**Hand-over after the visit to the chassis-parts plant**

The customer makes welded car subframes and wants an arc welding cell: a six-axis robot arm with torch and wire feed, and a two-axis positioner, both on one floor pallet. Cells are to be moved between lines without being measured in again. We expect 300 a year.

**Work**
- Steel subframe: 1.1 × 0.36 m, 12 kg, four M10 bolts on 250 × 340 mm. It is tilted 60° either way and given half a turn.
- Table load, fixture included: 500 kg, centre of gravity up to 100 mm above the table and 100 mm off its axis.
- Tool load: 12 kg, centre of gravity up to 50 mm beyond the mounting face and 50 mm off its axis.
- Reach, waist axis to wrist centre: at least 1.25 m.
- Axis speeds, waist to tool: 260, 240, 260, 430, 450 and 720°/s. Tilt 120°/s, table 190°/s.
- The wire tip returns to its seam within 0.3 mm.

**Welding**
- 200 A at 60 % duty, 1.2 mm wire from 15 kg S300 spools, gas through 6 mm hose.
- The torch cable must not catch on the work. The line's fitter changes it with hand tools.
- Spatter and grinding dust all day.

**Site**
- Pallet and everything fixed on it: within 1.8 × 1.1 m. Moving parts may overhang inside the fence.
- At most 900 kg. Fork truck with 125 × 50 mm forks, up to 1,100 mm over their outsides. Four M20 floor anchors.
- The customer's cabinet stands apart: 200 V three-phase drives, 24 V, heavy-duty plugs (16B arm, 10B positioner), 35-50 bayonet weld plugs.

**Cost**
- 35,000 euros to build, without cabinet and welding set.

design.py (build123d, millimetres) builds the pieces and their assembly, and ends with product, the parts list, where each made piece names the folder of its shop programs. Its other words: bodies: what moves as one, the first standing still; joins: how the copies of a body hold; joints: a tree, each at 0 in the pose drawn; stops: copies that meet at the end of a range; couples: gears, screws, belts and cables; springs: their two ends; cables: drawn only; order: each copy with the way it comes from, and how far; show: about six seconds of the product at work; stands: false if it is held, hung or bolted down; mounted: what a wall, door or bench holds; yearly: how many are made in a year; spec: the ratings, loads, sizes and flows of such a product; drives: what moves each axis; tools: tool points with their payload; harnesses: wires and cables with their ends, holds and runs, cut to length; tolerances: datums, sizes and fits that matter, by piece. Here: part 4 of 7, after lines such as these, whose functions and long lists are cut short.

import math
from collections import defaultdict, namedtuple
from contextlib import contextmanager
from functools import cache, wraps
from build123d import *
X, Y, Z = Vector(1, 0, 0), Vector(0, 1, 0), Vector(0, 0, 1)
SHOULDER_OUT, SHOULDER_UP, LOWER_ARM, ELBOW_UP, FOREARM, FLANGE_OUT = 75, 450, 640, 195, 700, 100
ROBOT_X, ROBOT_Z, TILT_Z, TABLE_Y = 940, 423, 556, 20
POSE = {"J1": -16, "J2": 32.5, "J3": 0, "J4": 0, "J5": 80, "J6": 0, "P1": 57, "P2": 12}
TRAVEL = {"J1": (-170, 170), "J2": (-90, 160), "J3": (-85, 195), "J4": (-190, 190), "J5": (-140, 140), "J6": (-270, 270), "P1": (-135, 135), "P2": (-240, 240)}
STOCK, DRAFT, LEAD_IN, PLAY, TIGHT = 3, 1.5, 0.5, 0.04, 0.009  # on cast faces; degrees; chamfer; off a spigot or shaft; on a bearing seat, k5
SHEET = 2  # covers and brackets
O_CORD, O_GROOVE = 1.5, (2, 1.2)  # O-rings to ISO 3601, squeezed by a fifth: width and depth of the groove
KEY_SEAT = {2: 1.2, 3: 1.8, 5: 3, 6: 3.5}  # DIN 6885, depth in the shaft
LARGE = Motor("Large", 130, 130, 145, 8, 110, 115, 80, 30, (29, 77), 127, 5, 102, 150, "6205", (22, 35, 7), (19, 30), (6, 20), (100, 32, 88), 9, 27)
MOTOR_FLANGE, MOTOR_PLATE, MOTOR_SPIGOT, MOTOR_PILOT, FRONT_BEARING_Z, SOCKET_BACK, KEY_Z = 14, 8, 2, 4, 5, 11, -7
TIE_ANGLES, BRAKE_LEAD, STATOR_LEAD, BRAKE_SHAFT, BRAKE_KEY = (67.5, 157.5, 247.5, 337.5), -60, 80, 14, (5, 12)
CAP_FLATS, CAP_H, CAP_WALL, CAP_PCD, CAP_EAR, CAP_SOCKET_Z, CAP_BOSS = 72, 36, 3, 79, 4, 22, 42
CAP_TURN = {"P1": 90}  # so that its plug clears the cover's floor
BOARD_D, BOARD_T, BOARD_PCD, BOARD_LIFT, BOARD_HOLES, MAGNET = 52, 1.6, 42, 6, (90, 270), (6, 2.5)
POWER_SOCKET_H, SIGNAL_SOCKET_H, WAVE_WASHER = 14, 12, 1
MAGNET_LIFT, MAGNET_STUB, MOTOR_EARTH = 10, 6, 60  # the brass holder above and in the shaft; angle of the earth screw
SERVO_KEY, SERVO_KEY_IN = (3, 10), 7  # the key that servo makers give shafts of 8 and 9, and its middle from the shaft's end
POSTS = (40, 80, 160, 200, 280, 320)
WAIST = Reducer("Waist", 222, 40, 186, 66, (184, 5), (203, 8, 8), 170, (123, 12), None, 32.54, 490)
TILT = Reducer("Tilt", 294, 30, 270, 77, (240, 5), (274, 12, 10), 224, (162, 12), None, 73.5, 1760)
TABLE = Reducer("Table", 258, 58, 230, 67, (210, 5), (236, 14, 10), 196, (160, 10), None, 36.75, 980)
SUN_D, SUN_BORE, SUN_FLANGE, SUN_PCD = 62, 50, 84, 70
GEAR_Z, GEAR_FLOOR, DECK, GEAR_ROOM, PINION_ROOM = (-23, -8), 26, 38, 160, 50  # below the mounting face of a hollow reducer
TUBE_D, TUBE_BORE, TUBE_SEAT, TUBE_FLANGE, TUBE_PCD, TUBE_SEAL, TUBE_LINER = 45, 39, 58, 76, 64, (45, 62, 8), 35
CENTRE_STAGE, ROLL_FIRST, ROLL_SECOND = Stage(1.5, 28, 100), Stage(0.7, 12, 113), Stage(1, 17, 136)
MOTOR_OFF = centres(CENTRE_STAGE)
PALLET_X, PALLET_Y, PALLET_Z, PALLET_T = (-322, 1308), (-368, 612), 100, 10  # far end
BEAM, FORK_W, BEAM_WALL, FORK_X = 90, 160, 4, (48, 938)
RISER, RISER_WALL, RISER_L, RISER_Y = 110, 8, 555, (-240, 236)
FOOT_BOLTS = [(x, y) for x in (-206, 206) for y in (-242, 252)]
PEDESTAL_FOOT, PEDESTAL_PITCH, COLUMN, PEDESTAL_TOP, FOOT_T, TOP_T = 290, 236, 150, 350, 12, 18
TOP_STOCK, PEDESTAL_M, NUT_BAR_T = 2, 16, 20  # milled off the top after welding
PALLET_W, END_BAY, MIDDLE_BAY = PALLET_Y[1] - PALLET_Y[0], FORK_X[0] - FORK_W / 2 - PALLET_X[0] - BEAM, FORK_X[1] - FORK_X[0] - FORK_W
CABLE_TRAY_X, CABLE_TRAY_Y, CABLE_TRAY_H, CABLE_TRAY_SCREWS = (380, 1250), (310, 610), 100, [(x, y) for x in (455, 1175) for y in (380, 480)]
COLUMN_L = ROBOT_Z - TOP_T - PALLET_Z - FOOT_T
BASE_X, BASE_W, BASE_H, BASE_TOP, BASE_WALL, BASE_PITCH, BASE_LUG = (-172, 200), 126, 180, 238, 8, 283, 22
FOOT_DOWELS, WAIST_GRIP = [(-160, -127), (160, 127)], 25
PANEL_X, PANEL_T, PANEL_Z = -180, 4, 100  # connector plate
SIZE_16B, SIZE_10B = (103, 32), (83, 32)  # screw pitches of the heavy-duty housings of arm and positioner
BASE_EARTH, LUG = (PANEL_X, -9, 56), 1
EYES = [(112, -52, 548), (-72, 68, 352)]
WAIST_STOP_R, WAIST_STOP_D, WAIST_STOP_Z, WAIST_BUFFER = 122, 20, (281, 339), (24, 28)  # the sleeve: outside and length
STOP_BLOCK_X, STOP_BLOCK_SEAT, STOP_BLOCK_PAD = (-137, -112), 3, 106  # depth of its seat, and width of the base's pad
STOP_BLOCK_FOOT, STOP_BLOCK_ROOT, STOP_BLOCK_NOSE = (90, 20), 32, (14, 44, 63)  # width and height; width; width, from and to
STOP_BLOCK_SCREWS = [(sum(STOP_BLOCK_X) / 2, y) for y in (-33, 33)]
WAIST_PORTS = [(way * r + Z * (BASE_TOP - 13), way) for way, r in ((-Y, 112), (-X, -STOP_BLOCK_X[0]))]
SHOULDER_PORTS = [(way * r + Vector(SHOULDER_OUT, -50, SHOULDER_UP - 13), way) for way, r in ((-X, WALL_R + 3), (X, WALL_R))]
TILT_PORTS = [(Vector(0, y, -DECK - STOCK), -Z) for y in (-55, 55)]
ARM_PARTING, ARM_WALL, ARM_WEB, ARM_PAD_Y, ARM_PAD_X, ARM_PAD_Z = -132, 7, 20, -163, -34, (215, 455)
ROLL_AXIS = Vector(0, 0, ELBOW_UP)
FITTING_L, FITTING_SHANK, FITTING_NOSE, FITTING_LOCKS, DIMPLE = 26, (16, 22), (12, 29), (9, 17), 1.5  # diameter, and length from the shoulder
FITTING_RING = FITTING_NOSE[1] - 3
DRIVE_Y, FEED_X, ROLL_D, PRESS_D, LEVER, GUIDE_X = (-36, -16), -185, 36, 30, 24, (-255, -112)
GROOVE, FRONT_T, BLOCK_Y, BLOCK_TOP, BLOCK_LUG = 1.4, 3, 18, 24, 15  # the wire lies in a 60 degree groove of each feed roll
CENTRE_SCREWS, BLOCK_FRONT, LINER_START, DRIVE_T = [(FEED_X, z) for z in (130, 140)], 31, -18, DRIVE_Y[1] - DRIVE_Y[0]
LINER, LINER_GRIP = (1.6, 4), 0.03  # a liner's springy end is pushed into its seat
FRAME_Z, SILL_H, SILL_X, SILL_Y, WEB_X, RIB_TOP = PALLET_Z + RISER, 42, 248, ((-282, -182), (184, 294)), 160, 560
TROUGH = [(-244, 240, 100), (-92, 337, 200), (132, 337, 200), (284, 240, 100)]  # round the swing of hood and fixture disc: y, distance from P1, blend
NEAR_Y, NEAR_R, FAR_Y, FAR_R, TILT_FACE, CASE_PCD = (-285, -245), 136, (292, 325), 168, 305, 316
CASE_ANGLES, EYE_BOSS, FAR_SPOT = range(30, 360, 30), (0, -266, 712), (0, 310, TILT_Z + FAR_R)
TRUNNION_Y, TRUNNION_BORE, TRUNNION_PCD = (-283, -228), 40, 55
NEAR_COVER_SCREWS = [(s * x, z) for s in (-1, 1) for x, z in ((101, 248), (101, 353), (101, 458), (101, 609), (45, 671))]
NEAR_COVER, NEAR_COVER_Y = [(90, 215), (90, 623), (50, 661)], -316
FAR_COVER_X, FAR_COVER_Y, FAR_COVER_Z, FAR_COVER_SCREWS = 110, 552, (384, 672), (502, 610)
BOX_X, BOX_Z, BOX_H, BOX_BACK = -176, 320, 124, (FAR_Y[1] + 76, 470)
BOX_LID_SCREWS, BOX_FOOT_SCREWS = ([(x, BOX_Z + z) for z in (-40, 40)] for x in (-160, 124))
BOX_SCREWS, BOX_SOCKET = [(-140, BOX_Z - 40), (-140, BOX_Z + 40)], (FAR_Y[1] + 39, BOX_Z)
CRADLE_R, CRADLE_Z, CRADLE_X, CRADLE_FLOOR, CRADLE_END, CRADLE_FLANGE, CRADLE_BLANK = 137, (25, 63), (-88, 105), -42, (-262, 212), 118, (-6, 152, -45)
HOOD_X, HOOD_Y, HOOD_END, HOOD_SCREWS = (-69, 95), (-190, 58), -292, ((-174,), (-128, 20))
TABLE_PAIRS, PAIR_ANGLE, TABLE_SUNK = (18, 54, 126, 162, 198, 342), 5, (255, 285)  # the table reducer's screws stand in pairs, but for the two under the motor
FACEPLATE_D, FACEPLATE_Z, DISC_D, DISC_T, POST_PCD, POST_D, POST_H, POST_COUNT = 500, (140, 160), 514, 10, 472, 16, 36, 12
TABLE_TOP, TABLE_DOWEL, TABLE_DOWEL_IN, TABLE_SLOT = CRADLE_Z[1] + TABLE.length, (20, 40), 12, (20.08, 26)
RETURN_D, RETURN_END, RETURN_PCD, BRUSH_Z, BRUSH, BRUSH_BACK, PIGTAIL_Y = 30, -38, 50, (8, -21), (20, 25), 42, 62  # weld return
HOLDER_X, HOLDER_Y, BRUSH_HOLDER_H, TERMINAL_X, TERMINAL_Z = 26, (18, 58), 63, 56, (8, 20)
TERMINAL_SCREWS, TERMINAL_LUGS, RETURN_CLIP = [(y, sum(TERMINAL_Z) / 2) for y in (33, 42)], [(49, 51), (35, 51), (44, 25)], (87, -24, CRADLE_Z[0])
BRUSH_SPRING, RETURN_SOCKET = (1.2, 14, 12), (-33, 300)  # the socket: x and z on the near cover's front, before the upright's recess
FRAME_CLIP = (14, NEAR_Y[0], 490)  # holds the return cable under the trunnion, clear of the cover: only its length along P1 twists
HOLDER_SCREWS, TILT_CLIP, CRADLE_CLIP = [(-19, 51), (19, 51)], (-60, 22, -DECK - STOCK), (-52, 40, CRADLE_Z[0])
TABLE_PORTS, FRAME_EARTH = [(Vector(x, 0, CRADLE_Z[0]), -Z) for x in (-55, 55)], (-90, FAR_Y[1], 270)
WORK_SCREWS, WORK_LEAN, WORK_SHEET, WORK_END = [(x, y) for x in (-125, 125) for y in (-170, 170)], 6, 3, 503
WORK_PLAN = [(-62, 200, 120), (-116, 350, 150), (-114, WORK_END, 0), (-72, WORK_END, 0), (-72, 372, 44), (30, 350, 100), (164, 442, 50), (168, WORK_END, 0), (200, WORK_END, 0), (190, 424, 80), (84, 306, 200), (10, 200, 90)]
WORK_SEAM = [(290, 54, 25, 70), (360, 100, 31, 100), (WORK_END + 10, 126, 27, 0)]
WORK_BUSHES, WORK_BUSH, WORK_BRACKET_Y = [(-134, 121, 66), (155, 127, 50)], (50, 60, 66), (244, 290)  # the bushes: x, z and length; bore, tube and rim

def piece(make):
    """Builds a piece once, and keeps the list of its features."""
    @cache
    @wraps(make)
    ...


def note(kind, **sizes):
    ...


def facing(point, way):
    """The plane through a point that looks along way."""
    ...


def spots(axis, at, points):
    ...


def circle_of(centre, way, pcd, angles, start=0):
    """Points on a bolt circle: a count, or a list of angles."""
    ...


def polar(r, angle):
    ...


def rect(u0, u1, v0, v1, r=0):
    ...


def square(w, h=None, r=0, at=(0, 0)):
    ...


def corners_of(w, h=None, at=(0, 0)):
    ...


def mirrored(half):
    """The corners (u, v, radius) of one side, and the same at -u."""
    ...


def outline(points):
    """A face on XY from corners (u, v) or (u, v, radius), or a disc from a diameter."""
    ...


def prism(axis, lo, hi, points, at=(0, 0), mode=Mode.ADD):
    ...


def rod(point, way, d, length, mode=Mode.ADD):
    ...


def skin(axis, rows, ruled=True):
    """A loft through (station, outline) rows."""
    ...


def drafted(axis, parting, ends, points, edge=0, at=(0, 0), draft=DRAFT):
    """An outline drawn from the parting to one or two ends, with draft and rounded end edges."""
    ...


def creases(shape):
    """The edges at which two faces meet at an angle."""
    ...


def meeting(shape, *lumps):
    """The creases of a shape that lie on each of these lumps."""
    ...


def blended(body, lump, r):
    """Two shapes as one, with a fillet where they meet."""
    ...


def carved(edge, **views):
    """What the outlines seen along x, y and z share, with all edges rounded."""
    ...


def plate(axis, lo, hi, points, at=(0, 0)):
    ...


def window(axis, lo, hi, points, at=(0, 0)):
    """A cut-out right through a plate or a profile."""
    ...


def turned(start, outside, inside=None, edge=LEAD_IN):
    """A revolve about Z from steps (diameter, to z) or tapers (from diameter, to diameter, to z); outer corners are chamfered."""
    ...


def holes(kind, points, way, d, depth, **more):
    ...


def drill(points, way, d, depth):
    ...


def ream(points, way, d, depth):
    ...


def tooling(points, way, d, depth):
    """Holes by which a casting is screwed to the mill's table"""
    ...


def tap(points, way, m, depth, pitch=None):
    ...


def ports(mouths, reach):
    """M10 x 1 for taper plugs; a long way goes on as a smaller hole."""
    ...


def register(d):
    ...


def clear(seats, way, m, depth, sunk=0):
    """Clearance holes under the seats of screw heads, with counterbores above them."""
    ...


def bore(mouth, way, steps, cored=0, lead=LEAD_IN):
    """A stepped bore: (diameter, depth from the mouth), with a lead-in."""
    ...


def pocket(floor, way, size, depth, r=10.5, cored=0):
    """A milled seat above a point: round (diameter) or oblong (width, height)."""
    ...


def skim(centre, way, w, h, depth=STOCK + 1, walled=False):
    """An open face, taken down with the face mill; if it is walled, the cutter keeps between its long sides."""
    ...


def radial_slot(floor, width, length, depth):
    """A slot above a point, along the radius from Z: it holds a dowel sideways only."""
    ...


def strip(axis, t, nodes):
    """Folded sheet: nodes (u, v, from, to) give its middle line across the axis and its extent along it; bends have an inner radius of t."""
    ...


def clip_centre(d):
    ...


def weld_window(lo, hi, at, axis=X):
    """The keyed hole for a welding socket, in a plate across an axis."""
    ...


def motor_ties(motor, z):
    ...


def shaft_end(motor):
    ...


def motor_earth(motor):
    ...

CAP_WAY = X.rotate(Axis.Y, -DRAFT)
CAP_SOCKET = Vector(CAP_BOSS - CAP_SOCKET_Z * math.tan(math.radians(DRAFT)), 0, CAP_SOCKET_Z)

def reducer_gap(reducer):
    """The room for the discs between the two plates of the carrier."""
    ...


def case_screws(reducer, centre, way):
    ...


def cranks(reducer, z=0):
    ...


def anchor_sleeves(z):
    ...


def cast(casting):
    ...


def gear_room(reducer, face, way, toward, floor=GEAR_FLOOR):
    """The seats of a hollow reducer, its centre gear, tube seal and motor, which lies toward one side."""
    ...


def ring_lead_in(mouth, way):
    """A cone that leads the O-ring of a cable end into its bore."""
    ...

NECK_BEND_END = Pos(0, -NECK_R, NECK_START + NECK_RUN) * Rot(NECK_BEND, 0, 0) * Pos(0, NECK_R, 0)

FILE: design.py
@piece
def make_guide_block():
    with BuildPart() as block:  # about the wire
        plate(X, -8, 8, rect(DRIVE_Y[1], BLOCK_Y, -25, 12, 1))
        ream([(8, 0, 0)], X, 12, 16)
        clear([(0, BLOCK_Y, -20), (0, BLOCK_Y, -12)], Y, 4, BLOCK_Y - DRIVE_Y[1])
        tap([Y * BLOCK_Y], Y, 5, BLOCK_Y - 5)
    return block.part


@piece
def make_power_block():
    (shank, length), (nose, reach), mouth = FITTING_SHANK, FITTING_NOSE, X * BLOCK_FRONT
    with BuildPart() as block:  # about the wire: the socket of the torch cable, with the seat of its liner behind
        plate(X, -8, BLOCK_FRONT, rect(DRIVE_Y[1], BLOCK_Y, -25, BLOCK_TOP, 1))
        bore(mouth, X, [(shank, length + 0.5), (nose, reach + 4)])
        ring_lead_in(mouth, X)
        ream([-X * 8], -X, LINER[1], BLOCK_FRONT + 4 - reach)
        tap([mouth + Vector(-x, BLOCK_Y) for x in FITTING_LOCKS], Y, 6, BLOCK_Y - shank / 2 + 1)
        clear([(0, BLOCK_Y, -20), (0, BLOCK_Y, -12)], Y, 4, BLOCK_Y - DRIVE_Y[1])
        drill([Z * BLOCK_TOP], Z, 3, BLOCK_TOP - 4)  # gas
        tap([Z * BLOCK_TOP], Z, 6, 7)
        tap([(0, BLOCK_Y, BLOCK_LUG)], Y, 6, 10)  # welding current
    return block.part


@piece
def make_cable_fitting():
    (shank, length), (nose, reach), (width, depth) = FITTING_SHANK, FITTING_NOSE, O_GROOVE
    with BuildPart() as fitting:  # crimped on the cable's copper; gas hose and liner meet in its bore; its shoulder is z = 0
        turned(-reach, [(nose - PLAY, -FITTING_RING - width / 2), (nose - 2 * depth, width / 2 - FITTING_RING), (nose - PLAY, -length), (shank - PLAY, 0), (30, FITTING_L)], [(7, FITTING_L)], edge=0.2)
        drill([(shank / 2, 0, -z) for z in FITTING_LOCKS], X, 6.1, DIMPLE)
    return fitting.part


@piece
def make_inlet_guide():
    with BuildPart() as guide:
        turned(-92, [(11.96, 9), (11.96, 5, 17)], [(5, -35), (4.5, 17)], edge=0)
    return guide.part


@piece
def make_standoff():
    with BuildPart() as post:
        turned(-8, [(4, 1)], edge=0.3)
        prism(Z, 0, 80, [polar(4.6, 60 * k) for k in range(6)])
        tap([(0, 0, 80)], Z, 4, 12)
    return post.part


@piece
def make_gas_valve():
    with BuildPart() as valve:  # its inlet screws through the panel from behind
        prism(Z, -24, 0, square(22, r=2))
        rod((0, -10, -12), -Y, 22, 28)
        turned(0, [(10, 6), (8, 16)], [(4, 16)], edge=0)
    return valve.part


# ======== Positioner
def trough_section(x):
    floor = [(y, TILT_Z - math.sqrt(r * r - x * x), blend) for y, r, blend in TROUGH]
    return [(floor[0][0] - 8, 760), *floor, (floor[-1][0] + 8, 760)]

def frame_bed():
    """The trough between the uprights: its sides are deep webs, which run up into the ribs and flare into the four feet."""
    floor, sill, ((front, near), (far, back)) = FRAME_Z - STOCK, FRAME_Z + SILL_H + 2, SILL_Y
    with BuildPart() as bed:
        prism(Y, -400, 400, mirrored([(WEB_X + 2, floor - 100, 0), (WEB_X - 7, RIB_TOP, 16), (NEAR_R - 16, RIB_TOP + 44, 0)]))
        for y0, y1 in ((front - 60, near + 3), (far - 3, back + 3)):
            add(drafted(Z, floor - 60, [sill], rect(-SILL_X - 3, SILL_X + 3, y0, y1, 20), 9, draft=3))
        split(bisect_by=Plane.XY.offset(floor - 20))
        fillet([edge for edge in creases(bed.part) if abs(abs(edge.center().X) - WEB_X) < 3 and abs(edge.center().Y) < 390 and edge.center().Z > floor], 26)
        add(skin(X, [(x, trough_section(x)) for x in (-170, 0, 170)], ruled=False), mode=Mode.SUBTRACT)
        prism(X, -300, 300, [(front - 3, floor - 40), (FAR_Y[1] - 4, floor - 40), (FAR_Y[1] - 4, 700), (front + 7, 700)], mode=Mode.INTERSECT)
        fillet([edge for edge in creases(bed.part) if edge.center().Z > floor and edge.center().Y < FAR_Y[1] - 5], 8)
        prism(X, -300, 300, [(-300, 0), (-300, floor), (near + 2, floor), (near + 7, FRAME_Z + 1), (far - 7, FRAME_Z + 1), (far - 2, floor), (back + 2, floor), (back + 6, floor + 9), (340, floor + 9), (340, 0)], mode=Mode.SUBTRACT)
    return bed.part


def frame_casting():
    floor = FRAME_Z - STOCK
    with BuildPart() as body:
        add(frame_bed())
        add(carved(6, y=[(-142, floor + 8), (142, floor + 8), (NEAR_R - 2, TILT_Z + NEAR_R, 133), (2 - NEAR_R, TILT_Z + NEAR_R, 133)], x=[(NEAR_Y[0] - STOCK, 0), (NEAR_Y[1] + 14, 0), (NEAR_Y[1] - 5, 760), (NEAR_Y[0] - STOCK, 760)]))
        add(drafted(Z, TILT_Z + NEAR_R - 10, [TILT_Z + FAR_R], square(44, 33, 6, EYE_BOSS[:2]), 2))  # cast as tall as the far upright, to stand on while the sills are milled
        add(carved(6, y=[(-178, floor + 8), (178, floor + 8), (FAR_R - 3, TILT_Z + FAR_R, 165), (3 - FAR_R, TILT_Z + FAR_R, 165)], x=[(FAR_Y[0] - 22, 0), (FAR_Y[1] + STOCK, 0), (FAR_Y[1] + STOCK, 760), (FAR_Y[0] + 4, 760)]))
        for side in (-1, 1):  # a datum pad on each near foot
            add(drafted(Z, floor, [FRAME_Z + 16], square(38, 20, 4, (side * 218, NEAR_Y[0] - STOCK + 10)), 2))
    with BuildPart() as core:
        prism(Y, -315, -215, 94, (0, TILT_Z))
        prism(Y, 262, 355, TILT.d - 6, (0, TILT_Z))
        add(drafted(Y, -315, [-262], rect(-80, 80, 262, 480, 20), 6, draft=3))
        for side in (-1, 1):  # hollow under each end of the trough
            add(carved(8, x=[(TABLE_Y + side * y, z) for y, z in ((96, floor - 15), (250, floor - 15), (250, floor + 84))], z=square(2 * WEB_X - 50, 900)))
    return body.part, core.part


def frame_tooling(way):
    """Tapped holes of each upright that are drilled right through."""
    return circle_of((0, FAR_Y[1], TILT_Z), Y, CASE_PCD, (210, 240, 300, 330)) if way == Y else spots(Y, NEAR_Y[0], [at for at in NEAR_COVER_SCREWS if at[1] > TILT_Z])


@piece
def make_frame():
    near, far = Vector(0, NEAR_Y[0], TILT_Z), Vector(0, FAR_Y[1], TILT_Z)
    with BuildPart() as frame:
        cast(frame_casting)
        for y0, y1 in SILL_Y:
            skim((0, (y0 + y1) / 2, FRAME_Z), -Z, 2 * SILL_X + 4, y1 - y0 + 16)
        skim((0, NEAR_Y[0], 455), -Y, 2 * SILL_X + 4, 500)
        skim((0, FAR_Y[1], 470), Y, 360, 520)
        skim(EYE_BOSS, Z, 48, 38, TILT_Z + FAR_R - EYE_BOSS[2])
        bore(near, -Y, [(110, 29), (100, 44)], cored=94)  # the outer ring floats
        bore(far, Y, [(register(TILT.d + 2), 44)], cored=TILT.d - 6)
        tap(spots(Y, NEAR_Y[0], NEAR_COVER_SCREWS) + [FRAME_CLIP], -Y, 6, 12)
        tap(circle_of(far, Y, CASE_PCD, [angle + 90 for angle in CASE_ANGLES]), Y, 8, 18)
        tooling(frame_tooling(Y), Y, 6, 40)
        tooling(frame_tooling(-Y), -Y, 4.8, 44)
        tap([FRAME_EARTH], Y, 5, 13)
        tap(spots(Y, FAR_Y[1], BOX_SCREWS + BOX_FOOT_SCREWS), Y, 6, 12)
        holes("counterbore", spots(Z, FRAME_Z + SILL_H + 3, FOOT_BOLTS), Z, 40, 3)
        clear(spots(Z, FRAME_Z, FOOT_BOLTS), -Z, 20, SILL_H)
        tap([(x, y - math.copysign(36, y), FRAME_Z + SILL_H + 2) for x, y in FOOT_BOLTS], Z, 12, 24)  # for lifting eyes
        tap([EYE_BOSS], Z, 12, 24)
        holes("counterbore", [FAR_SPOT], Z, 28, 2)
    return frame.part


def tilt_case_casting():
    """About the tilt axis: z = 0 is the reducer's face, the motor lies toward +x, which points down."""
    shoulder = TILT_FACE - FAR_Y[1]
    with BuildPart() as body:
        add(drafted(Z, shoulder, [-DECK - STOCK, shoulder + STOCK], 2 * FAR_R, 1, draft=2))
        add(drafted(Z, shoulder, [STOCK], TILT.d + 8, draft=2))
        for z in FAR_COVER_SCREWS:
            for side in (-1, 1):
                add(drafted(Z, -DECK, [-DECK - 24], square(24, 18, 4, (TILT_Z - z, side * (FAR_COVER_X - SHEET - 9))), 2, draft=1))
    with BuildPart() as core:
        prism(Z, -65, 25, 44)
        add(drafted(Z, 25, [STOCK - GEAR_FLOOR], GEAR_ROOM - 6, 3, draft=0.01))
    return body.part, core.part


@piece
def make_tilt_case():
    shoulder = TILT_FACE - FAR_Y[1]
    with BuildPart() as case:
        cast(tilt_case_casting)
        skim((0, 0, 0), Z, 310, 310)
        note("spigot", at=Vector(0, 0, shoulder), way=Z, d=TILT.d + 2 - PLAY, height=-shoulder, reach=2 * FAR_R)
        revolve(Plane.XZ * outline([((TILT.d + 2 - PLAY) / 2, shoulder), (180, shoulder), (180, 0), ((TILT.d + 2 - PLAY) / 2 - LEAD_IN, 0), ((TILT.d + 2 - PLAY) / 2, -LEAD_IN)]), Axis.Z, mode=Mode.SUBTRACT)
        pocket((MOTOR_OFF, 0, -DECK), -Z, (150, 134), STOCK + 1)
        gear_room(TILT, (0, 0, 0), Z, X)
        clear(case_screws(TILT, (0, 0, -23), Z), -Z, 10, 23, 18)
        clear(circle_of((0, 0, -29.5), Z, CASE_PCD, CASE_ANGLES), -Z, 8, 9.5, 12)
        tooling(case_screws(TILT, (0, 0, 0), Z)[1::2], Z, 15, 9)
        ports(TILT_PORTS, DECK + STOCK - GEAR_FLOOR)
        tap([TILT_CLIP], -Z, 6, 12)
        for way in (-Y, Y):
            tap([way * (FAR_COVER_X - SHEET) + Vector(TILT_Z - z, 0, -DECK - 14) for z in FAR_COVER_SCREWS], way, 6, 12)
    return case.part


def hood_screws(side, out):
    """On the back (0) or front (1) of the hood, so far outside the middle of the sheet."""
    return [Vector(HOOD_X[side] + (out if side else -out), y, CRADLE_FLOOR - 13) for y in HOOD_SCREWS[side]]


def cradle_beam():
    (x0, x1), far = CRADLE_X, CRADLE_END[1]
    with BuildPart() as beam:
        add(drafted(Z, CRADLE_FLOOR - STOCK, [55], [(x0, -186, 50), (-44, -244, 26), (48, -244, 26), (x1, -196, 34), (x1, 104, 24), (52, 130, 30), (52, far - 4, 24), (-52, far - 4, 24), (-52, 112, 40), (x0, 40, 50)], 20, draft=1))
        fillet(beam.faces().sort_by(Axis.Z)[0].edges(), 4)
    return beam.part


def cradle_casting():
    """The beam round the table's motor; the seat of the table's reducer, the tilt flange and its ribs are blended into it."""
    (x0, _), (near, far), seat = CRADLE_X, CRADLE_END, CRADLE_Z[0] - 2
    ring = Solid.revolve(Plane.XZ * outline([(0, seat), (CRADLE_R, seat, 5), (CRADLE_R - 1, CRADLE_Z[1] + STOCK), (0, CRADLE_Z[1] + STOCK)]), 360, Axis.Z)
    flange = Solid.revolve(Plane.XZ * outline([(0, -STOCK), (CRADLE_FLANGE, -STOCK), (CRADLE_FLANGE, 12, 3), (111, 13, 2), (108, 33, 16), (0, 33)]), 360, Axis.Z)
    pad = carved(6, y=rect(-92, -30, 22, 50), z=[(-30, 146), (-74, 146, 14), (-90, 170, 14), (-90, far - 8), (-30, far - 8)])  # for the zero mark
    ribs = carved(6, z=mirrored([(36, 124, 0), (82, 176, 10), (82, far - 14, 0)]), x=rect(100, far, -20, -6))
    scoop, shape = carved(9, x=[(-126, seat), (-100, -20, 46), (90, -20), (90, seat)], z=rect(-160, x0 + 10, -200, 200)), cradle_beam()
    for lump, r in ((ring, 9), (facing(Y * far, -Y) * flange, 20), (pad, 5), (ribs, 5)):
        shape = blended(shape, lump, r)
    with BuildPart() as body:
        add(shape)
        add(scoop, mode=Mode.SUBTRACT)  # the side is scooped out under the screws
        fillet([edge for edge in meeting(body.part, scoop) if (edge @ 0.5).Z < seat - 3], 4)
        add(drafted(Y, -205, [near - STOCK], 128, 5, draft=6))
        for x, y, _ in hood_screws(0, 5) + hood_screws(1, 5):
            prism(X, x - 4, x + 4, rect(y - 12, y + 12, CRADLE_FLOOR - 22, CRADLE_FLOOR + 14, 9))
    with BuildPart() as core:
        add(drafted(Z, CRADLE_FLOOR - 30, [CRADLE_Z[0] - STOCK], [(HOOD_X[0] - 1, -184, 20), (-26, -222, 12), (36, -222, 12), (HOOD_X[1] + 1, -184, 30), (HOOD_X[1] + 1, 90, 20), (34, 116, 20), (-30, 116, 20), (HOOD_X[0] - 1, 52, 20)], 4, draft=0.01))
        add(drafted(Z, CRADLE_Z[1] + 25, [CRADLE_Z[1] - GEAR_FLOOR + STOCK], GEAR_ROOM - 6, 3, draft=0.01))
        prism(Z, 0, CRADLE_Z[1], 44)
        prism(Y, near - 25, -200, TRUNNION_BORE)
        prism(Y, 100, far + 25, 56)
    return body.part, core.part


def table_screws():
    """The seats of the table reducer's screws: in the open, beside the cradle's walls, and sunk under the motor."""
    seats = case_screws(TABLE, Z * CRADLE_Z[0], Z)
    paired, sunk = seats[:-len(TABLE_SUNK)], seats[-len(TABLE_SUNK):]
    free = [seat for seat in paired if seat.X < -100 or seat.X > 112]
    return free, [seat for seat in paired if seat not in free], [seat + Z * 15 for seat in sunk]


def cradle_holds():
    """One screw hole of each pair, by which the casting is held on the mill."""
    return circle_of(Z * CRADLE_Z[1], Z, TABLE.case[0], [middle + PAIR_ANGLE * (1 if middle > 90 else -1) for middle in TABLE_PAIRS])


def cradle_tooling():
    return circle_of(Y * CRADLE_END[1], -Y, TILT.out[0], (80, 280))


@piece
def make_cradle():
    (near, far), (free, walled, sunk) = (Y * y for y in CRADLE_END), table_screws()
    with BuildPart() as cradle:
        cast(cradle_casting)
        pocket((0, 0, CRADLE_Z[1]), Z, 2 * CRADLE_R + 4, STOCK + 1, cored=GEAR_ROOM - 14)
        pocket((0, -51, CRADLE_Z[0]), -Z, (134, 224), STOCK + 2)
        pocket(Vector(RETURN_CLIP) - X * 13, -Z, (42, 32), STOCK + 2)
        gear_room(TABLE, (0, 0, CRADLE_Z[1]), Z, -Y)
        clear(free, -Z, 10, DECK, 6)
        clear(walled, -Z, 10, DECK, CRADLE_Z[0] - CRADLE_FLOOR + STOCK)
        clear(sunk, -Z, 10, DECK - 15, 15)
        tooling(cradle_holds(), Z, 15, 9)
        tap(spots(Z, CRADLE_Z[0], HOLDER_SCREWS), -Z, 5, 9)
        ports(TABLE_PORTS, DECK - GEAR_FLOOR)
        tap([CRADLE_CLIP, RETURN_CLIP], -Z, 6, 10)
        skim(far, Y, 240, 240)
        bore(far, Y, [(register(TILT.carrier), 4)], cored=56)
        tap(circle_of(far - Y * 4, -Y, TILT.out[0], POSTS), Y, 12, 23)
        tooling(cradle_tooling(), Y, 6, 40)
        tap([CRADLE_BLANK], -Z, 5, 10)  # for the user's cable clip, shut by a screw
        skim(near, -Y, 130, 130)
        bore(near, -Y, [(70, 14)], cored=TRUNNION_BORE)
        tap(circle_of(near + Y * 14, Y, TRUNNION_PCD, 6), -Y, 6, 14)
        for side, way in enumerate((-X, X)):
            clear(hood_screws(side, 9), way, 6, 8)
    return cradle.part


@piece
def make_trunnion():
    length = TRUNNION_Y[1] - TRUNNION_Y[0]
    with BuildPart() as trunnion:
        turned(0, [(80, 5), (70 + TIGHT, 25), (70 + TIGHT, 70 - PLAY, 28), (70 - PLAY, length)], [(TRUNNION_BORE, length)])
        clear(circle_of((0, 0, 6), Z, TRUNNION_PCD, 6), -Z, 6, length - 6, 6)
    return trunnion.part


@piece
def make_near_cover_flange():
    lo, hi = NEAR_Y[0] - SHEET, NEAR_Y[0]
    with BuildPart() as flange:
        plate(Y, lo, hi, [(-112, 213, 3), (112, 213, 3), (112, 622, 60), (52, 684, 60), (-52, 684, 60), (-112, 622, 60)])
        window(Y, lo, hi, [(-82, 235, 6), (82, 235, 6), (82, 616, 6), (46, 652, 6), (-46, 652, 6), (-82, 616, 6)])
        clear(spots(Y, lo, NEAR_COVER_SCREWS), -Y, 6, SHEET)
    return flange.part


@piece
def make_near_cover():
    (x, foot), (_, eaves), (ridge_x, ridge), y = *NEAR_COVER, NEAR_COVER_Y + SHEET / 2
    half = [(x, NEAR_Y[0] - SHEET, foot, eaves), (x, y, foot, eaves), (ridge_x, y, foot, ridge)]
    with BuildPart() as cover:
        strip(Z, SHEET, half + [(-u, *rest) for u, *rest in half[::-1]])
        weld_window(NEAR_COVER_Y, NEAR_COVER_Y + SHEET, RETURN_SOCKET, Y)
    return cover.part


@piece
def make_near_cover_roof():
    _, (x, eaves), (ridge_x, ridge) = NEAR_COVER
    half = [(x - 1.8, eaves - 2.6), (ridge_x - 0.4, ridge - SHEET / 2)]
    with BuildPart() as roof:
        strip(Y, SHEET, [(u, z, NEAR_COVER_Y + SHEET, NEAR_Y[0] - SHEET) for u, z in half + [(-u, z) for u, z in half[::-1]]])
    return roof.part


def far_cover_section():
    x, (z0, z1) = FAR_COVER_X - SHEET / 2, FAR_COVER_Z
    return [(-x, z0), (-x, z1 - 16), (16 - x, z1), (40, z1), (x, z1 - 45), (x, z0)]


@piece
def make_far_cover():
    section, case = far_cover_section(), TILT_FACE + DECK + STOCK + 1
    skirt = lambda x: [(x, FAR_COVER_Z[0], FAR_Y[1] + 1), (x, 423, FAR_Y[1] + 1), (x, 425.5, case)]  # under the gear case the sides reach the upright
    with BuildPart() as cover:
        strip(Y, SHEET, [(*node, FAR_COVER_Y - SHEET) for node in skirt(section[0][0]) + [(x, z, case) for x, z in section[1:-1]] + skirt(section[-1][0])[::-1]])
        for way in (-X, X):
            clear([way * FAR_COVER_X + Vector(0, TILT_FACE + DECK + 14, z) for z in FAR_COVER_SCREWS], way, 6, SHEET)
    return cover.part


@piece
def make_far_cover_end():
    with BuildPart() as end:
        plate(Y, FAR_COVER_Y - SHEET, FAR_COVER_Y, [(x, z, 3) for x, z in far_cover_section()])
    return end.part


@piece
def make_socket_bracket():
    side, foot, half = BOX_X + PANEL_T / 2, FAR_Y[1] + PANEL_T / 2, (BOX_H - 1) / 2
    with BuildPart() as bracket:
        strip(Z, PANEL_T, [(x, y, BOX_Z - half, BOX_Z + half) for x, y in ((-126, foot), (side, foot), (side, BOX_BACK[0]), (-152, BOX_BACK[0]))])
        window(X, BOX_X, BOX_X + PANEL_T, square(35, 65, 3), BOX_SOCKET)
        clear(spots(Y, FAR_Y[1] + PANEL_T, BOX_SCREWS), Y, 6, PANEL_T)
        tap(spots(X, BOX_X, corners_of(*SIZE_10B[::-1], BOX_SOCKET)), -X, 4, PANEL_T)
        tap(spots(Y, BOX_BACK[0] + PANEL_T / 2, BOX_LID_SCREWS), Y, 5, PANEL_T)
    return bracket.part


def box_plan(out=0):
    """The back of the connector box, from the socket's bracket on: the middle of the sheet, or so far outside it."""
    x, y = FAR_COVER_X - SHEET / 2 + out, BOX_BACK[0] + (PANEL_T + SHEET) / 2 + out
    return [(BOX_X, y), (-148 - out, y), (-x, BOX_BACK[1] + out), (x, BOX_BACK[1] + out)]


@piece
def make_box_wall():
    foot, plan = FAR_Y[1] + SHEET / 2, box_plan()
    with BuildPart() as wall:
        strip(Z, SHEET, [(x, y, BOX_Z - BOX_H / 2, BOX_Z + BOX_H / 2) for x, y in plan + [(plan[-1][0], foot), (136, foot)]])
        clear(spots(Y, plan[0][1] + SHEET / 2, BOX_LID_SCREWS), Y, 5, SHEET)
        clear(spots(Y, FAR_Y[1] + SHEET, BOX_FOOT_SCREWS), Y, 6, SHEET)
    return wall.part


@piece
def make_box_floor():
    plan, top = box_plan(SHEET), BOX_Z - BOX_H / 2
    with BuildPart() as floor:
        plate(Z, top - SHEET, top, [(x, y, 1) for x, y in plan + [(plan[-1][0], FAR_Y[1]), (BOX_X, FAR_Y[1])]])
    return floor.part


@piece
def make_box_roof():
    plan, lo, gap = box_plan(SHEET), BOX_Z + BOX_H / 2, FAR_COVER_X - 8
    x, front = plan[-1][0], FAR_Y[1]
    with BuildPart() as roof:  # also the far cover's floor; the cables rise through its bay
        plate(Z, lo, lo + SHEET, [(u, v, 1) for u, v in plan[:3] + [(-x, FAR_COVER_Y), (x, FAR_COVER_Y), (x, front), (gap, front), (gap, BOX_BACK[1] - 8), (-gap, BOX_BACK[1] - 8), (-gap, front), (BOX_X, front)]])
    return roof.part


HOOD_TOP, HOOD_BEVEL, HOOD_KNEE = CRADLE_FLOOR - 4, 46, -240


@piece
def make_hood_side(back):
    """The two sides of the hood: the back one is flat, the front one is folded to a bevel at one end."""
    x, (y0, y1) = HOOD_X[not back], HOOD_Y
    corners = [(y0, HOOD_TOP), (y0, HOOD_KNEE), (y0 + HOOD_BEVEL, HOOD_END)] if back else [(y0 + HOOD_BEVEL, HOOD_TOP), (y0 + HOOD_BEVEL, HOOD_END)]
    with BuildPart() as side:
        if back:
            plate(X, x - SHEET / 2, x + SHEET / 2, [(y, z, 2) for y, z in corners + [(y1, HOOD_END), (y1, HOOD_TOP)]])
        else:
            strip(Z, SHEET, [(x, y1, HOOD_END, HOOD_TOP), (x, y0 + HOOD_BEVEL, HOOD_END, HOOD_TOP), (x - HOOD_BEVEL, y0, HOOD_KNEE, HOOD_TOP)])
        clear(hood_screws(not back, 1), -X if back else X, 6, SHEET)
    return side.part


@piece
def make_hood_band():
    (x0, x1), (y0, y1) = (HOOD_X[0] + SHEET / 2, HOOD_X[1] - SHEET / 2), (HOOD_Y[0] + 1, HOOD_Y[1] - 1)
    with BuildPart() as band:
        strip(X, SHEET, [(y0, HOOD_TOP, x0, x1 - HOOD_BEVEL - 0.5), (y0, HOOD_KNEE, x0, x1 - HOOD_BEVEL - 0.5), (y0 + HOOD_BEVEL + 1.5, HOOD_END + 1, x0, x1), (y1, HOOD_END + 1, x0, x1), (y1, HOOD_TOP, x0, x1)])
    return band.part


def table_dowels(z):
    """Three dowels of laminate, each in a radial slot, centre the faceplate on its reducer and drive it: 16 MPa of shear at the peak torque."""
    return circle_of(Z * z, Z, TABLE.out[0], 3)


@piece
def make_table_insulator():
    lo, hi = TABLE_TOP, FACEPLATE_Z[0]
    with BuildPart() as disc:
        plate(Z, lo, hi, TABLE.barrel)
        bore(Z * hi, Z, [(40, hi - lo)], lead=0)
        clear(circle_of(Z * hi, Z, TABLE.out[0], POSTS), Z, 10, hi - lo)
        drill(table_dowels(hi), Z, TABLE_DOWEL[0] + 0.5, hi - lo)
    return disc.part


@piece
def make_insulating_bush():
    with BuildPart() as bush:
        turned(-11.5, [(13.9, 0), (31, 3)], [(10.5, 3)], edge=0.3)
    return bush.part


@piece
def make_faceplate():
    lo, hi = FACEPLATE_Z
    with BuildPart() as table:
        plate(Z, lo, hi, FACEPLATE_D)
        bore((0, 0, hi), Z, [(RETURN_D + PLAY, hi - lo)])
        for seat in circle_of((0, 0, hi - 8), Z, TABLE.out[0], POSTS):
            pocket(seat, Z, 32, 8)
        drill(circle_of((0, 0, hi - 8), Z, TABLE.out[0], POSTS), Z, 14, 12)
        tap(circle_of((0, 0, hi), Z, RETURN_PCD, 4), Z, 6, 12)
        for floor in table_dowels(lo - 0.5):
            radial_slot(floor, *TABLE_SLOT, hi - floor.Z)
        tap(circle_of((0, 0, hi), Z, POST_PCD, POST_COUNT), Z, 8, 13.5)
    return table.part


@piece
def make_fixture_disc():
    with BuildPart() as disc:
        plate(Z, 0, DISC_T, DISC_D)
        clear(circle_of((0, 0, 3.5), Z, POST_PCD, POST_COUNT), Z, 8, 3.5, DISC_T - 3.5)
        tap(spots(Z, DISC_T, WORK_SCREWS), Z, 10, DISC_T)
    return disc.part


@piece
def make_return_shaft():
    with BuildPart() as shaft:
        turned(RETURN_END, [(RETURN_D, FACEPLATE_Z[1]), (64, FACEPLATE_Z[1] + 8)], edge=1)
        clear(circle_of((0, 0, FACEPLATE_Z[1] + 8), Z, RETURN_PCD, 4), Z, 6, 8)
    return shaft.part


@piece
def make_brush_holder():
    floor = BRUSH_BACK + BRUSH_SPRING[2]
    with BuildPart() as holder:
        plate(Z, CRADLE_Z[0] - BRUSH_HOLDER_H, CRADLE_Z[0], rect(-HOLDER_X, HOLDER_X, *HOLDER_Y, 3))
        clear(spots(Z, CRADLE_Z[0] - BRUSH_HOLDER_H, HOLDER_SCREWS), -Z, 5, BRUSH_HOLDER_H)
        for z in BRUSH_Z:
            pocket((0, floor, z), -Y, tuple(side + 0.2 for side in BRUSH), floor - HOLDER_Y[0], 4.2)
        drill([(0, floor, z) for z in BRUSH_Z], -Y, 10, HOLDER_Y[1] - floor)
        tap(spots(X, HOLDER_X, TERMINAL_SCREWS), X, 4, 11.5)
    return holder.part


@piece
def make_return_terminal():
    lo, hi = TERMINAL_Z
    with BuildPart() as bar:  # takes both pigtails and the return cable, so that no pull reaches a brush
        plate(Z, lo, hi, rect(HOLDER_X, TERMINAL_X, *HOLDER_Y, 1))
        tap(spots(Z, lo, TERMINAL_LUGS), -Z, 6, hi - lo)
        clear(spots(X, TERMINAL_X, TERMINAL_SCREWS), X, 4, TERMINAL_X - HOLDER_X)
    return bar.part


@piece
def make_brush():
    with BuildPart() as brush:  # IEC 60136, bedded to the shaft, 20 A a square centimetre in each of the two while welding
        prism(Z, -5, BRUSH_BACK - RETURN_D / 2, square(*BRUSH, 4.2))
        prism(Y, -BRUSH[1], BRUSH[1], RETURN_D, (0, -RETURN_D / 2), Mode.SUBTRACT)
        prism(Z, 1, PIGTAIL_Y - RETURN_D / 2, 7.6)  # the pigtail, as far as it runs straight through the spring
    return brush.part


def work_band(low, high):
    """The subframe seen from the side, between two levels that count in half thicknesses from its seam."""
    lower, upper = ([(side * y, z + level * half, r) for side in (-1, 1) for y, z, half, r in WORK_SEAM[::side]] for level in (low, high))
    return lower + upper[::-1]


def work_pressing(lap, low, high):
    with BuildPart() as shell:
        with BuildSketch():
            add(outline(WORK_PLAN + [(x, -y, r) for x, y, r in WORK_PLAN[::-1]]))
            if lap:
                offset(amount=lap, kind=Kind.INTERSECTION)
        extrude(amount=200, both=True)
        prism(X, -300, 300, work_band(low, high), mode=Mode.INTERSECT)
        fillet([edge for edge in creases(shell.part) if abs(edge.center().Y) < WORK_END - 1], 11 + lap)
    return shell.part


@piece
def make_workpiece():
    """A car's subframe, bolted on the fixture disc: two pressed shells that overlap in a seam, four flared bushes and two link brackets."""
    (bore_d, tube, rim), (y0, y1), t = WORK_BUSH, WORK_BRACKET_Y, WORK_SHEET
    bush = lambda length: Solid.revolve(Plane.XZ * outline([(0, 0), (rim / 2, 0, 2), (rim / 2, 4, 1), (tube / 2, 6, 3), (tube / 2, length, 2), (0, length)]), 360, Axis.Z)
    with BuildPart() as bracket:
        prism(X, -160, -50, [(y0, 110), (y0, 12, 12), (y1, 12, 12), (y1, 110), (y1 - t, 110), (y1 - t, 12 + t, 12 - t), (y0 + t, 12 + t, 12 - t), (y0 + t, 110)])
        prism(Y, y0, y1, [(-58, 0), (-58, 106, 6), (-140, 72, 28), (-138, 24, 20), (-112, 0)], mode=Mode.INTERSECT)
        prism(Y, y0, y0 + t, [(-160, 24), (-122, 24), (-110, 56, 8), (-50, 56), (-50, 110), (-160, 110)], mode=Mode.SUBTRACT)
        for d, at in ((14, (-118, 48)), (7, (-104, 68))):
            prism(Y, y1 - t, y1, d, at, Mode.SUBTRACT)
    with BuildPart() as frame:
        add(work_pressing(t, -1, 1))
        prism(X, -300, 300, work_band(-2, 0), mode=Mode.SUBTRACT)
        add(work_pressing(0, -1, 0.9))
        add([bracket.part, bracket.part.mirror(Plane.XZ)])
        for mouth, length in ((Vector(x, side * WORK_END, z), length) for x, z, length in WORK_BUSHES for side in (-1, 1)):
            add(facing(mouth, X) * bush(length))
            rod(mouth, X, bore_d, length, Mode.SUBTRACT)
    with BuildPart() as work:
        add(Rot(0, WORK_LEAN, 0) * frame.part)
        for x, y in WORK_SCREWS:
            prism(Y, y - 18, y + 18, [(x * 1.12, 0), (x * 1.12, 5), (x * 0.8, 5), (x * 0.1, 50), (x * 0.1, 44), (x * 0.78, 0)])
            clear([(x, y, 5)], Z, 10, 5)
    return work.part


# ======== Layout: each copy is placed on its body, in the order of assembly
PLACES, BODIES, JOINS, JOINTS, COUPLES, ORDER = defaultdict(list), defaultdict(list), [], [], [], []
OPEN, CLIPS, MOTORS, SOCKETS, STUDS, SPRINGS, STOPS = [ORDER], {}, {}, {}, {}, [], []
ORIGIN = Vector(0, 0, 0)


def listed(vector):
    return [round(c, 5) for c in vector]


class Bench(namedtuple("Bench", "frame body")):
    """A frame on a body. Pieces come in along its z unless another way is given."""

    def at(self, point=ORIGIN, way=Z, turn=0):
        return Bench(self.frame * facing(point, way).location * Rot(0, 0, turn), self.body)

    def on(self, other):
        return Bench(self.frame, other.body)

    def point(self, point=ORIGIN):
        return listed(Plane(self.frame).from_local_coords(Vector(point)))

    def way(self, way=Z):
        return listed(Plane(self.frame).from_local_coords(Vector(way)) - self.frame.position)

    def axis(self, name, moves, point, way):
        """A main axis; gives the frame of the link that it moves, as posed."""
        self.at(point, way).shaft(name, moves, range=[end - POSE[name] for end in TRAVEL[name]])
        return Bench(self.frame * Location(point, way, POSE[name]), moves)

    def shaft(self, name, moves=None, **more):
        JOINTS.append(dict(name=name, type="hinge", on=self.body, moves=moves or name, at=self.point(), axis=self.way()) | more)
        return Bench(self.frame, moves or name)

    def meshed(self, count, other, others):
        """Turned so that its teeth lie in the gaps of the other gear."""
        def bearing_of(a, b):
            seen = Plane(a.frame).to_local_coords(Vector(b.point(Z * 15)))
            return math.degrees(math.atan2(seen.Y, seen.X))
        pitch = 360 / count
        turn = bearing_of(self, other) + self.sense(other) * bearing_of(other, self) * others / count
        return self.at(turn=turn % pitch - pitch / 2)

    def sense(self, other):
        return 1 if Vector(self.way()).dot(Vector(other.way())) > -0.5 else -1

    def copy(self, name, **joins):
        PLACES[name].append(self.frame)
        copy = f"{name}-{len(PLACES[name])}"
        BODIES[self.body].append(copy)
        JOINS.extend([copy, other, kind] for kind, others in joins.items() for other in (others if isinstance(others, list) else [others]))
        return copy

    def step(self, copies, way=Z, travel=60):
        come = {"path": [self.way(move) for move in way]} if isinstance(way, list) else {"from": self.way(way), "travel": travel}
        OPEN[-1].append({"put": copies, **(come if OPEN[-1] else {})})
        return copies

    def put(self, name, way=Z, travel=60, **joins):
        return self.step([self.copy(name, **joins)], way, travel)[0]

    def each(self, name, points, way=Z, travel=40, come=None, **joins):
        return self.step([self.at(p, way).copy(name, **joins) for p in points], come or way, travel)

    def screws(self, m, length, seats, way=Z, further=0, then=None):
        return self.each(f"Screw M{m}x{length}", seats, way, length + m + further, then and [way * (length + m + further), then])

    def set_screw(self, m, length, tip_at, way=X, travel=None):
        return self.each(f"Set screw M{m}x{length}", [Vector(tip_at) + way * length], way, travel or 2 * length)

    def key(self, d, z, key, come=X):
        return self.at((d / 2 - KEY_SEAT[key[0]], 0, z)).put("Key {}x{}".format(*key), come)

    def bearing(self, size, z, housing, way=Z, travel=60, shaft=None, seat=None):
        """Its inner ring is on this body; either ring may be pressed on or in."""
        rings = [self.at(Z * z).copy(f"Bearing {size} inner ring", **({"press": shaft} if shaft else {})),
                 self.at(Z * z).on(housing).copy(f"Bearing {size} outer ring", **({"press": seat} if seat else {}))]
        return self.step(rings, way, travel)

    def seal(self, size, seat, way=Z):
        return self.put("Shaft seal {}x{}x{}".format(*size), way, press=seat)

    def plugs(self, mouths):
        for mouth, way in mouths:
            self.each("Taper plug", [mouth - way * 2], way, 15)

    def clip(self, name, d, length=10, sheet=0):
        """On sheet, its screw takes a nut."""
        CLIPS[name] = {"by": self.put(f"Cable clip {d}", travel=20), "at": self.point(clip_centre(d)), "along": self.way(Y)}
        self.screws(6, length, [Z * 2])
        if sheet:
            self.each("Nut M6", [-Z * sheet], -Z, 10)

    @contextmanager
    def aside(self, name, way=Z, travel=100):
        """What is put inside this block is built first, and goes in as one."""
        OPEN.append([])
        yield
        ORDER.insert(sum("group" in step for step in ORDER), {"group": name, "steps": OPEN.pop()})
        self.step(["@" + name], way, travel)


def geared(follows, drive, ratio, between, **more):
    COUPLES.append(dict(follows=follows, drive=drive, ratio=ratio, between=between, **more))


def ratio(stage):
    return stage.wheel / stage.pinion


def fit_motor(axis, motor, case, rotor, pinion=False, deep=0):
    """Builds a servo motor and bolts it on, so deep in its housing; gives its pinion, if it has one."""
    size, top, end = motor.name, motor.plate + MOTOR_PLATE, shaft_end(motor)
    brake, cap = Z * (motor.shield + MOTOR_PLATE + MOTOR_SPIGOT), case.at(Z * top)
    with case.aside(f"{axis} motor", travel=100 + deep):
        flange = case.put(f"{size} motor flange")
        case.at(Z * (motor.seal[2] - MOTOR_PILOT), -Z).seal(motor.seal, flange)
        with rotor.aside(f"{axis} rotor"):
            shaft = rotor.put(f"{size} motor shaft")
            magnets = rotor.put(f"{size} rotor", travel=end, glue=shaft)
            rotor.bearing(motor.front, FRONT_BEARING_Z, case, -Z, shaft=shaft)
            rotor.bearing("6003", motor.shield - MOTOR_SPIGOT - WAVE_WASHER, case, travel=70, shaft=shaft)
        with case.aside(f"{axis} stator", travel=end):
            housing = case.put(f"{size} stator housing")
            stator, winding = case.step([case.copy(f"{size} stator", glue=housing), case.copy(f"{size} winding")], travel=motor.shield)
            power = case.at((motor.flats / 2, 0, motor.shield - SOCKET_BACK), X)
            power_socket = power.put("Power socket")
        case.at(Z * (motor.shield + MOTOR_PLATE - WAVE_WASHER)).put("Wave washer", travel=70)  # preloads both bearings; drawn flat at its fitted height
        with case.aside(f"{axis} shield", travel=70):
            case.put(f"{size} motor shield")
            STUDS[axis], = case.screws(4, 8, [motor_earth(motor) - Z * LUG], -Z)
        rotor.at((BRAKE_SHAFT / 2 - KEY_SEAT[BRAKE_KEY[0]], 0, motor.shield + 18)).put("Key {}x{}".format(*BRAKE_KEY), X)
        coil, _ = case.step([case.at(brake).copy(f"{size} brake"), rotor.at(brake).copy(f"{size} brake disc")])
        case.screws(4, motor.brake[1] + 8, circle_of(brake + Z * (motor.brake[1] - 2), Z, motor.brake[2], 3))
        case.put(f"{size} brake housing")
        case.put(f"{size} motor end plate")
        case.each(f"{size} tie bolt", motor_ties(motor, top - motor.tie_m - 0.5), travel=top)
        holder = rotor.at(Z * end).put("Magnet holder", glue=shaft)
        rotor.at(Z * (end + MAGNET_LIFT - MAGNET[1])).put("Encoder magnet", glue=holder)
        cap.each("Board spacer", circle_of(ORIGIN, Z, BOARD_PCD, BOARD_HOLES))
        board = cap.at(Z * BOARD_LIFT).put("Encoder board")
        cap.screws(3, 16, circle_of(Z * (BOARD_LIFT + BOARD_T), Z, BOARD_PCD, BOARD_HOLES))
        cap = cap.at(turn=CAP_TURN.get(axis, 0))
        with cap.aside(f"{axis} encoder cap"):
            cap.put("Encoder cap")
            signal = cap.at(CAP_SOCKET, CAP_WAY)
            signal_socket = signal.put("Encoder socket")
            signal.at(-Z * CAP_WALL, -Z).put("Socket nut", [Z * 16, Y * 50])
        cap.screws(3, 10, circle_of(Z * CAP_EAR, Z, CAP_PCD, 4, 45))
        rotor.at((motor.end[0] / 2 - KEY_SEAT[motor.key[0]], 0, KEY_Z - motor.key[1] / 2)).put("Key {}x{}".format(*motor.key), X)
        if pinion:
            pinion = rotor.put("Motor pinion", -Z)
            rotor.set_screw(5, 6, (0, motor.end[0] / 2, -10), Y)
    case.screws(motor.m, 25, circle_of(Z * MOTOR_FLANGE, Z, motor.pcd, 4, 45), further=deep)
    MOTORS[axis] = dict(size=motor, case=case, by=[stator, magnets], winding=winding, brake=coil, board=board, power=(power_socket, power), signal=(signal_socket, signal))
    return pinion


def fit_servo(axis, servo, case, rotor, pinion, screw_length):
    """A bought servo motor with its pinion: a key carries drive and brake, and retaining compound keeps the hub on and from fretting."""
    size = f"Servo {servo.square}"
    with case.aside(f"{axis} motor", travel=45):
        stator, encoder, shaft = case.step([case.copy(f"{size} case"), case.copy(f"{size} encoder"), rotor.copy(f"{size} rotor")])
        rotor.key(servo.shaft, SERVO_KEY_IN - servo.reach, SERVO_KEY)
        pinion = rotor.put(pinion, -Z, glue=shaft)
    case.screws(servo.m, screw_length, circle_of(Z * 7, Z, servo.pcd, 4, 45))
    MOTORS[axis] = dict(size=servo, case=case, by=[stator, shaft], encoder=encoder)
    return pinion

def put_reducer(axis, reducer, case, carrier, sun, turns):
    """The bought unit, in one step; its input makes so many turns for one of the axis."""
    name, (lo, hi) = f"{reducer.name} reducer", reducer_gap(reducer)
    parts = [case.copy(f"{name} case"), carrier.copy(f"{name} carrier"), sun.copy(f"{name} input")]
    parts += [carrier.at(Z * z).copy(f"{name} bearing") for z in (lo - 8, hi)]
    parts += [carrier.at((throw, 0, lo + 6 + k * (hi - lo - 7) / 2)).copy(f"{name} disc") for k, throw in enumerate((1, -1))]
    case.step(parts + [carrier.at(p).copy(f"{name} crank") for p in cranks(reducer)])
    geared(sun.body, axis, turns, [parts[2], parts[1]], unit=True)


def put_centre_gear(sun):
    gear = sun.put("Centre gear", -Z)
    sun.screws(5, 12, circle_of(Z * (GEAR_Z[0] + 4), Z, SUN_PCD, 4), -Z)
    return gear


def put_cable_tube(carrier, lined=True):
    tube = carrier.put("Cable tube", travel=110)
    if lined:
        carrier.put("Tube liner", travel=115, press=tube)
    carrier.screws(4, 12, circle_of(Z * (TUBE_SEAT + 4), Z, TUBE_PCD, 3, 60))


def fit_offset_motor(axis, case, sun, gear, deep=0):
    rotor = case.shaft(f"{axis} rotor").meshed(CENTRE_STAGE.pinion, sun, CENTRE_STAGE.wheel)
    geared(rotor.body, sun.body, ratio(CENTRE_STAGE), [fit_motor(axis, LARGE, case, rotor, True, deep), gear])


# ---- The links
cell = Bench(Location(), "cell")
base = cell.at((ROBOT_X, 0, ROBOT_Z), turn=180)
turret = base.axis("J1", "turret", ORIGIN, Z)
arm = turret.axis("J2", "lower arm", (SHOULDER_OUT, 0, SHOULDER_UP), Y)
elbow = arm.axis("J3", "elbow", Z * LOWER_ARM, -Y)
forearm = elbow.axis("J4", "forearm", ROLL_AXIS, X)
wrist = forearm.at(X * FOREARM)
head = wrist.axis("J5", "wrist head", ORIGIN, Y)
hand = head.axis("J6", "tool flange", ORIGIN, X).at(way=X)
torch = hand.at(Z * FLANGE_OUT)
torch_end = Bench(torch.frame * NECK_BEND_END, torch.body)
cradle = cell.axis("P1", "cradle", (0, TABLE_Y, TILT_Z), Y)
table = cradle.axis("P2", "table", ORIGIN, Z)
tilt_case = cell.at((0, TILT_FACE, TILT_Z), -Y, -90)


def fit_pallet():
    floor, level, across_at = cell.at(Z * PALLET_Z).put("Floor plate"), BEAM / 2, sum(PALLET_Y) / 2
    for name, x, turn in (("near", PALLET_X[0] + BEAM / 2, 90), ("far", PALLET_X[1] - BEAM / 2, -90)):
        beam = cell.at((x, across_at, level), turn=turn)
        with beam.aside(f"{name} end beam", -Z):
            beam.each("Anchor sleeve", anchor_sleeves(-level), travel=BEAM + 10, weld=beam.put("End beam", weld=floor))
    cell.step([cell.at((x, across_at, level), turn=90).copy("Fork tube", weld=floor) for x in FORK_X], -Z)
    bays = [("Short side beam", FORK_X[0] - (FORK_W + END_BAY) / 2), ("Long side beam", sum(FORK_X) / 2), ("Short side beam", FORK_X[1] + (FORK_W + END_BAY) / 2)]
    for y, way in ((PALLET_Y[0] + BEAM / 2, -Y), (PALLET_Y[1] - BEAM / 2, Y)):
        cell.step([cell.at((x, y, level)).copy(name, weld=floor) for name, x in bays], way, BEAM + 10)
    cell.each("Nut bar", [(ROBOT_X + side * PEDESTAL_PITCH / 2, 0, PALLET_Z - PALLET_T) for side in (-1, 1)], come=-Z, weld=floor)
    for side, name in enumerate(("Near riser", "Far riser")):
        riser = cell.at((0, RISER_Y[side], PALLET_Z + RISER / 2)).put(name, weld=floor)
        for x, y in FOOT_BOLTS[side::2]:
            cell.step([cell.at((x, y, FRAME_Z - RISER_WALL), -Z).copy("Nut M20", weld=riser)], X * math.copysign(1, x), 100)
    tray = cell.at(Z * PALLET_Z).put("Cable tray")
    cell.screws(6, 10, spots(Z, PALLET_Z + 1, CABLE_TRAY_SCREWS))
    cell.at(Z * PALLET_Z).put("Tray cover", rests=tray)
    with base.aside("pedestal"):
        foot = cell.at((ROBOT_X, 0, PALLET_Z)).put("Pedestal foot")
        column = base.at(-Z * (TOP_T + COLUMN_L / 2), Y, -90).put("Pedestal column", X, weld=foot)
        base.put("Pedestal top", weld=column)
    seats = spots(Z, PALLET_Z + FOOT_T, corners_of(PEDESTAL_PITCH, at=(ROBOT_X, 0)))
    cell.each("Washer M16", seats)
    cell.screws(PEDESTAL_M, 45, [seat + Z * 3 for seat in seats])


def fit_waist():
    """The waist is built upside down on the turret. Its motor goes in through the base's open bottom, and is plugged through the connector plate's opening."""
    case, carrier = base.at(Z * BASE_TOP), turret.at(Z * BASE_TOP)
    sun = case.shaft("J1 centre gear")
    base.each("Dowel 10x30", spots(Z, -TOP_T, FOOT_DOWELS[:1]), press="Pedestal top-1")
    base.at(FOOT_DOWELS[1], turn=X.get_angle(Vector(FOOT_DOWELS[1]))).put("Diamond pin", press="Pedestal top-1")
    with base.aside("waist"):
        stop = turret.at((WAIST_STOP_R, 0, WAIST_STOP_Z[0]))
        stop.put("Waist buffer", -Z, press=stop.put("Waist stop", -Z, press=turret.put("Turret")))
        with case.aside("waist reducer", -Z):
            put_reducer("J1", WAIST, case, carrier, sun, WAIST.ratio)
            put_cable_tube(carrier)
        carrier.screws(12, 80, circle_of(Z * (12 - WAIST.spigot[1]), Z, WAIST.out[0], POSTS), -Z)
        gear = put_centre_gear(sun)
        with base.aside("base", -Z):
            case.at(-Z * (GEAR_FLOOR + TUBE_SEAL[2])).seal(TUBE_SEAL, base.put("Base"))
            base.plugs(WAIST_PORTS)
            block = case.at(-Z * STOP_BLOCK_SEAT)
            block.put("Stop block")
            block.screws(12, 40, spots(Z, STOP_BLOCK_FOOT[1], STOP_BLOCK_SCREWS))
        case.screws(8, 45, case_screws(WAIST, -Z * WAIST_GRIP, Z), -Z, BASE_TOP - WAIST_GRIP)
        fit_offset_motor("J1", case.at((MOTOR_OFF, 0, -DECK), -Z, 180), sun, gear, BASE_TOP - DECK)
        turret.each("Lifting eye", EYES)
    base.screws(16, 40, spots(Z, BASE_LUG, corners_of(BASE_PITCH)))
    turret.plugs(SHOULDER_PORTS)


def bolt_arm(hub, reducer, length, washer):
    """Washers spread the preload on the aluminium."""
    (z, _, _, inner), (pcd, m) = hub, reducer.out
    seats = circle_of((0, inner - 4 - ARM_WEB, z), -Y, pcd, POSTS)
    arm.each(f"Washer M{m}", seats, -Y)
    arm.screws(m, length, [seat - Y * washer for seat in seats], -Y)
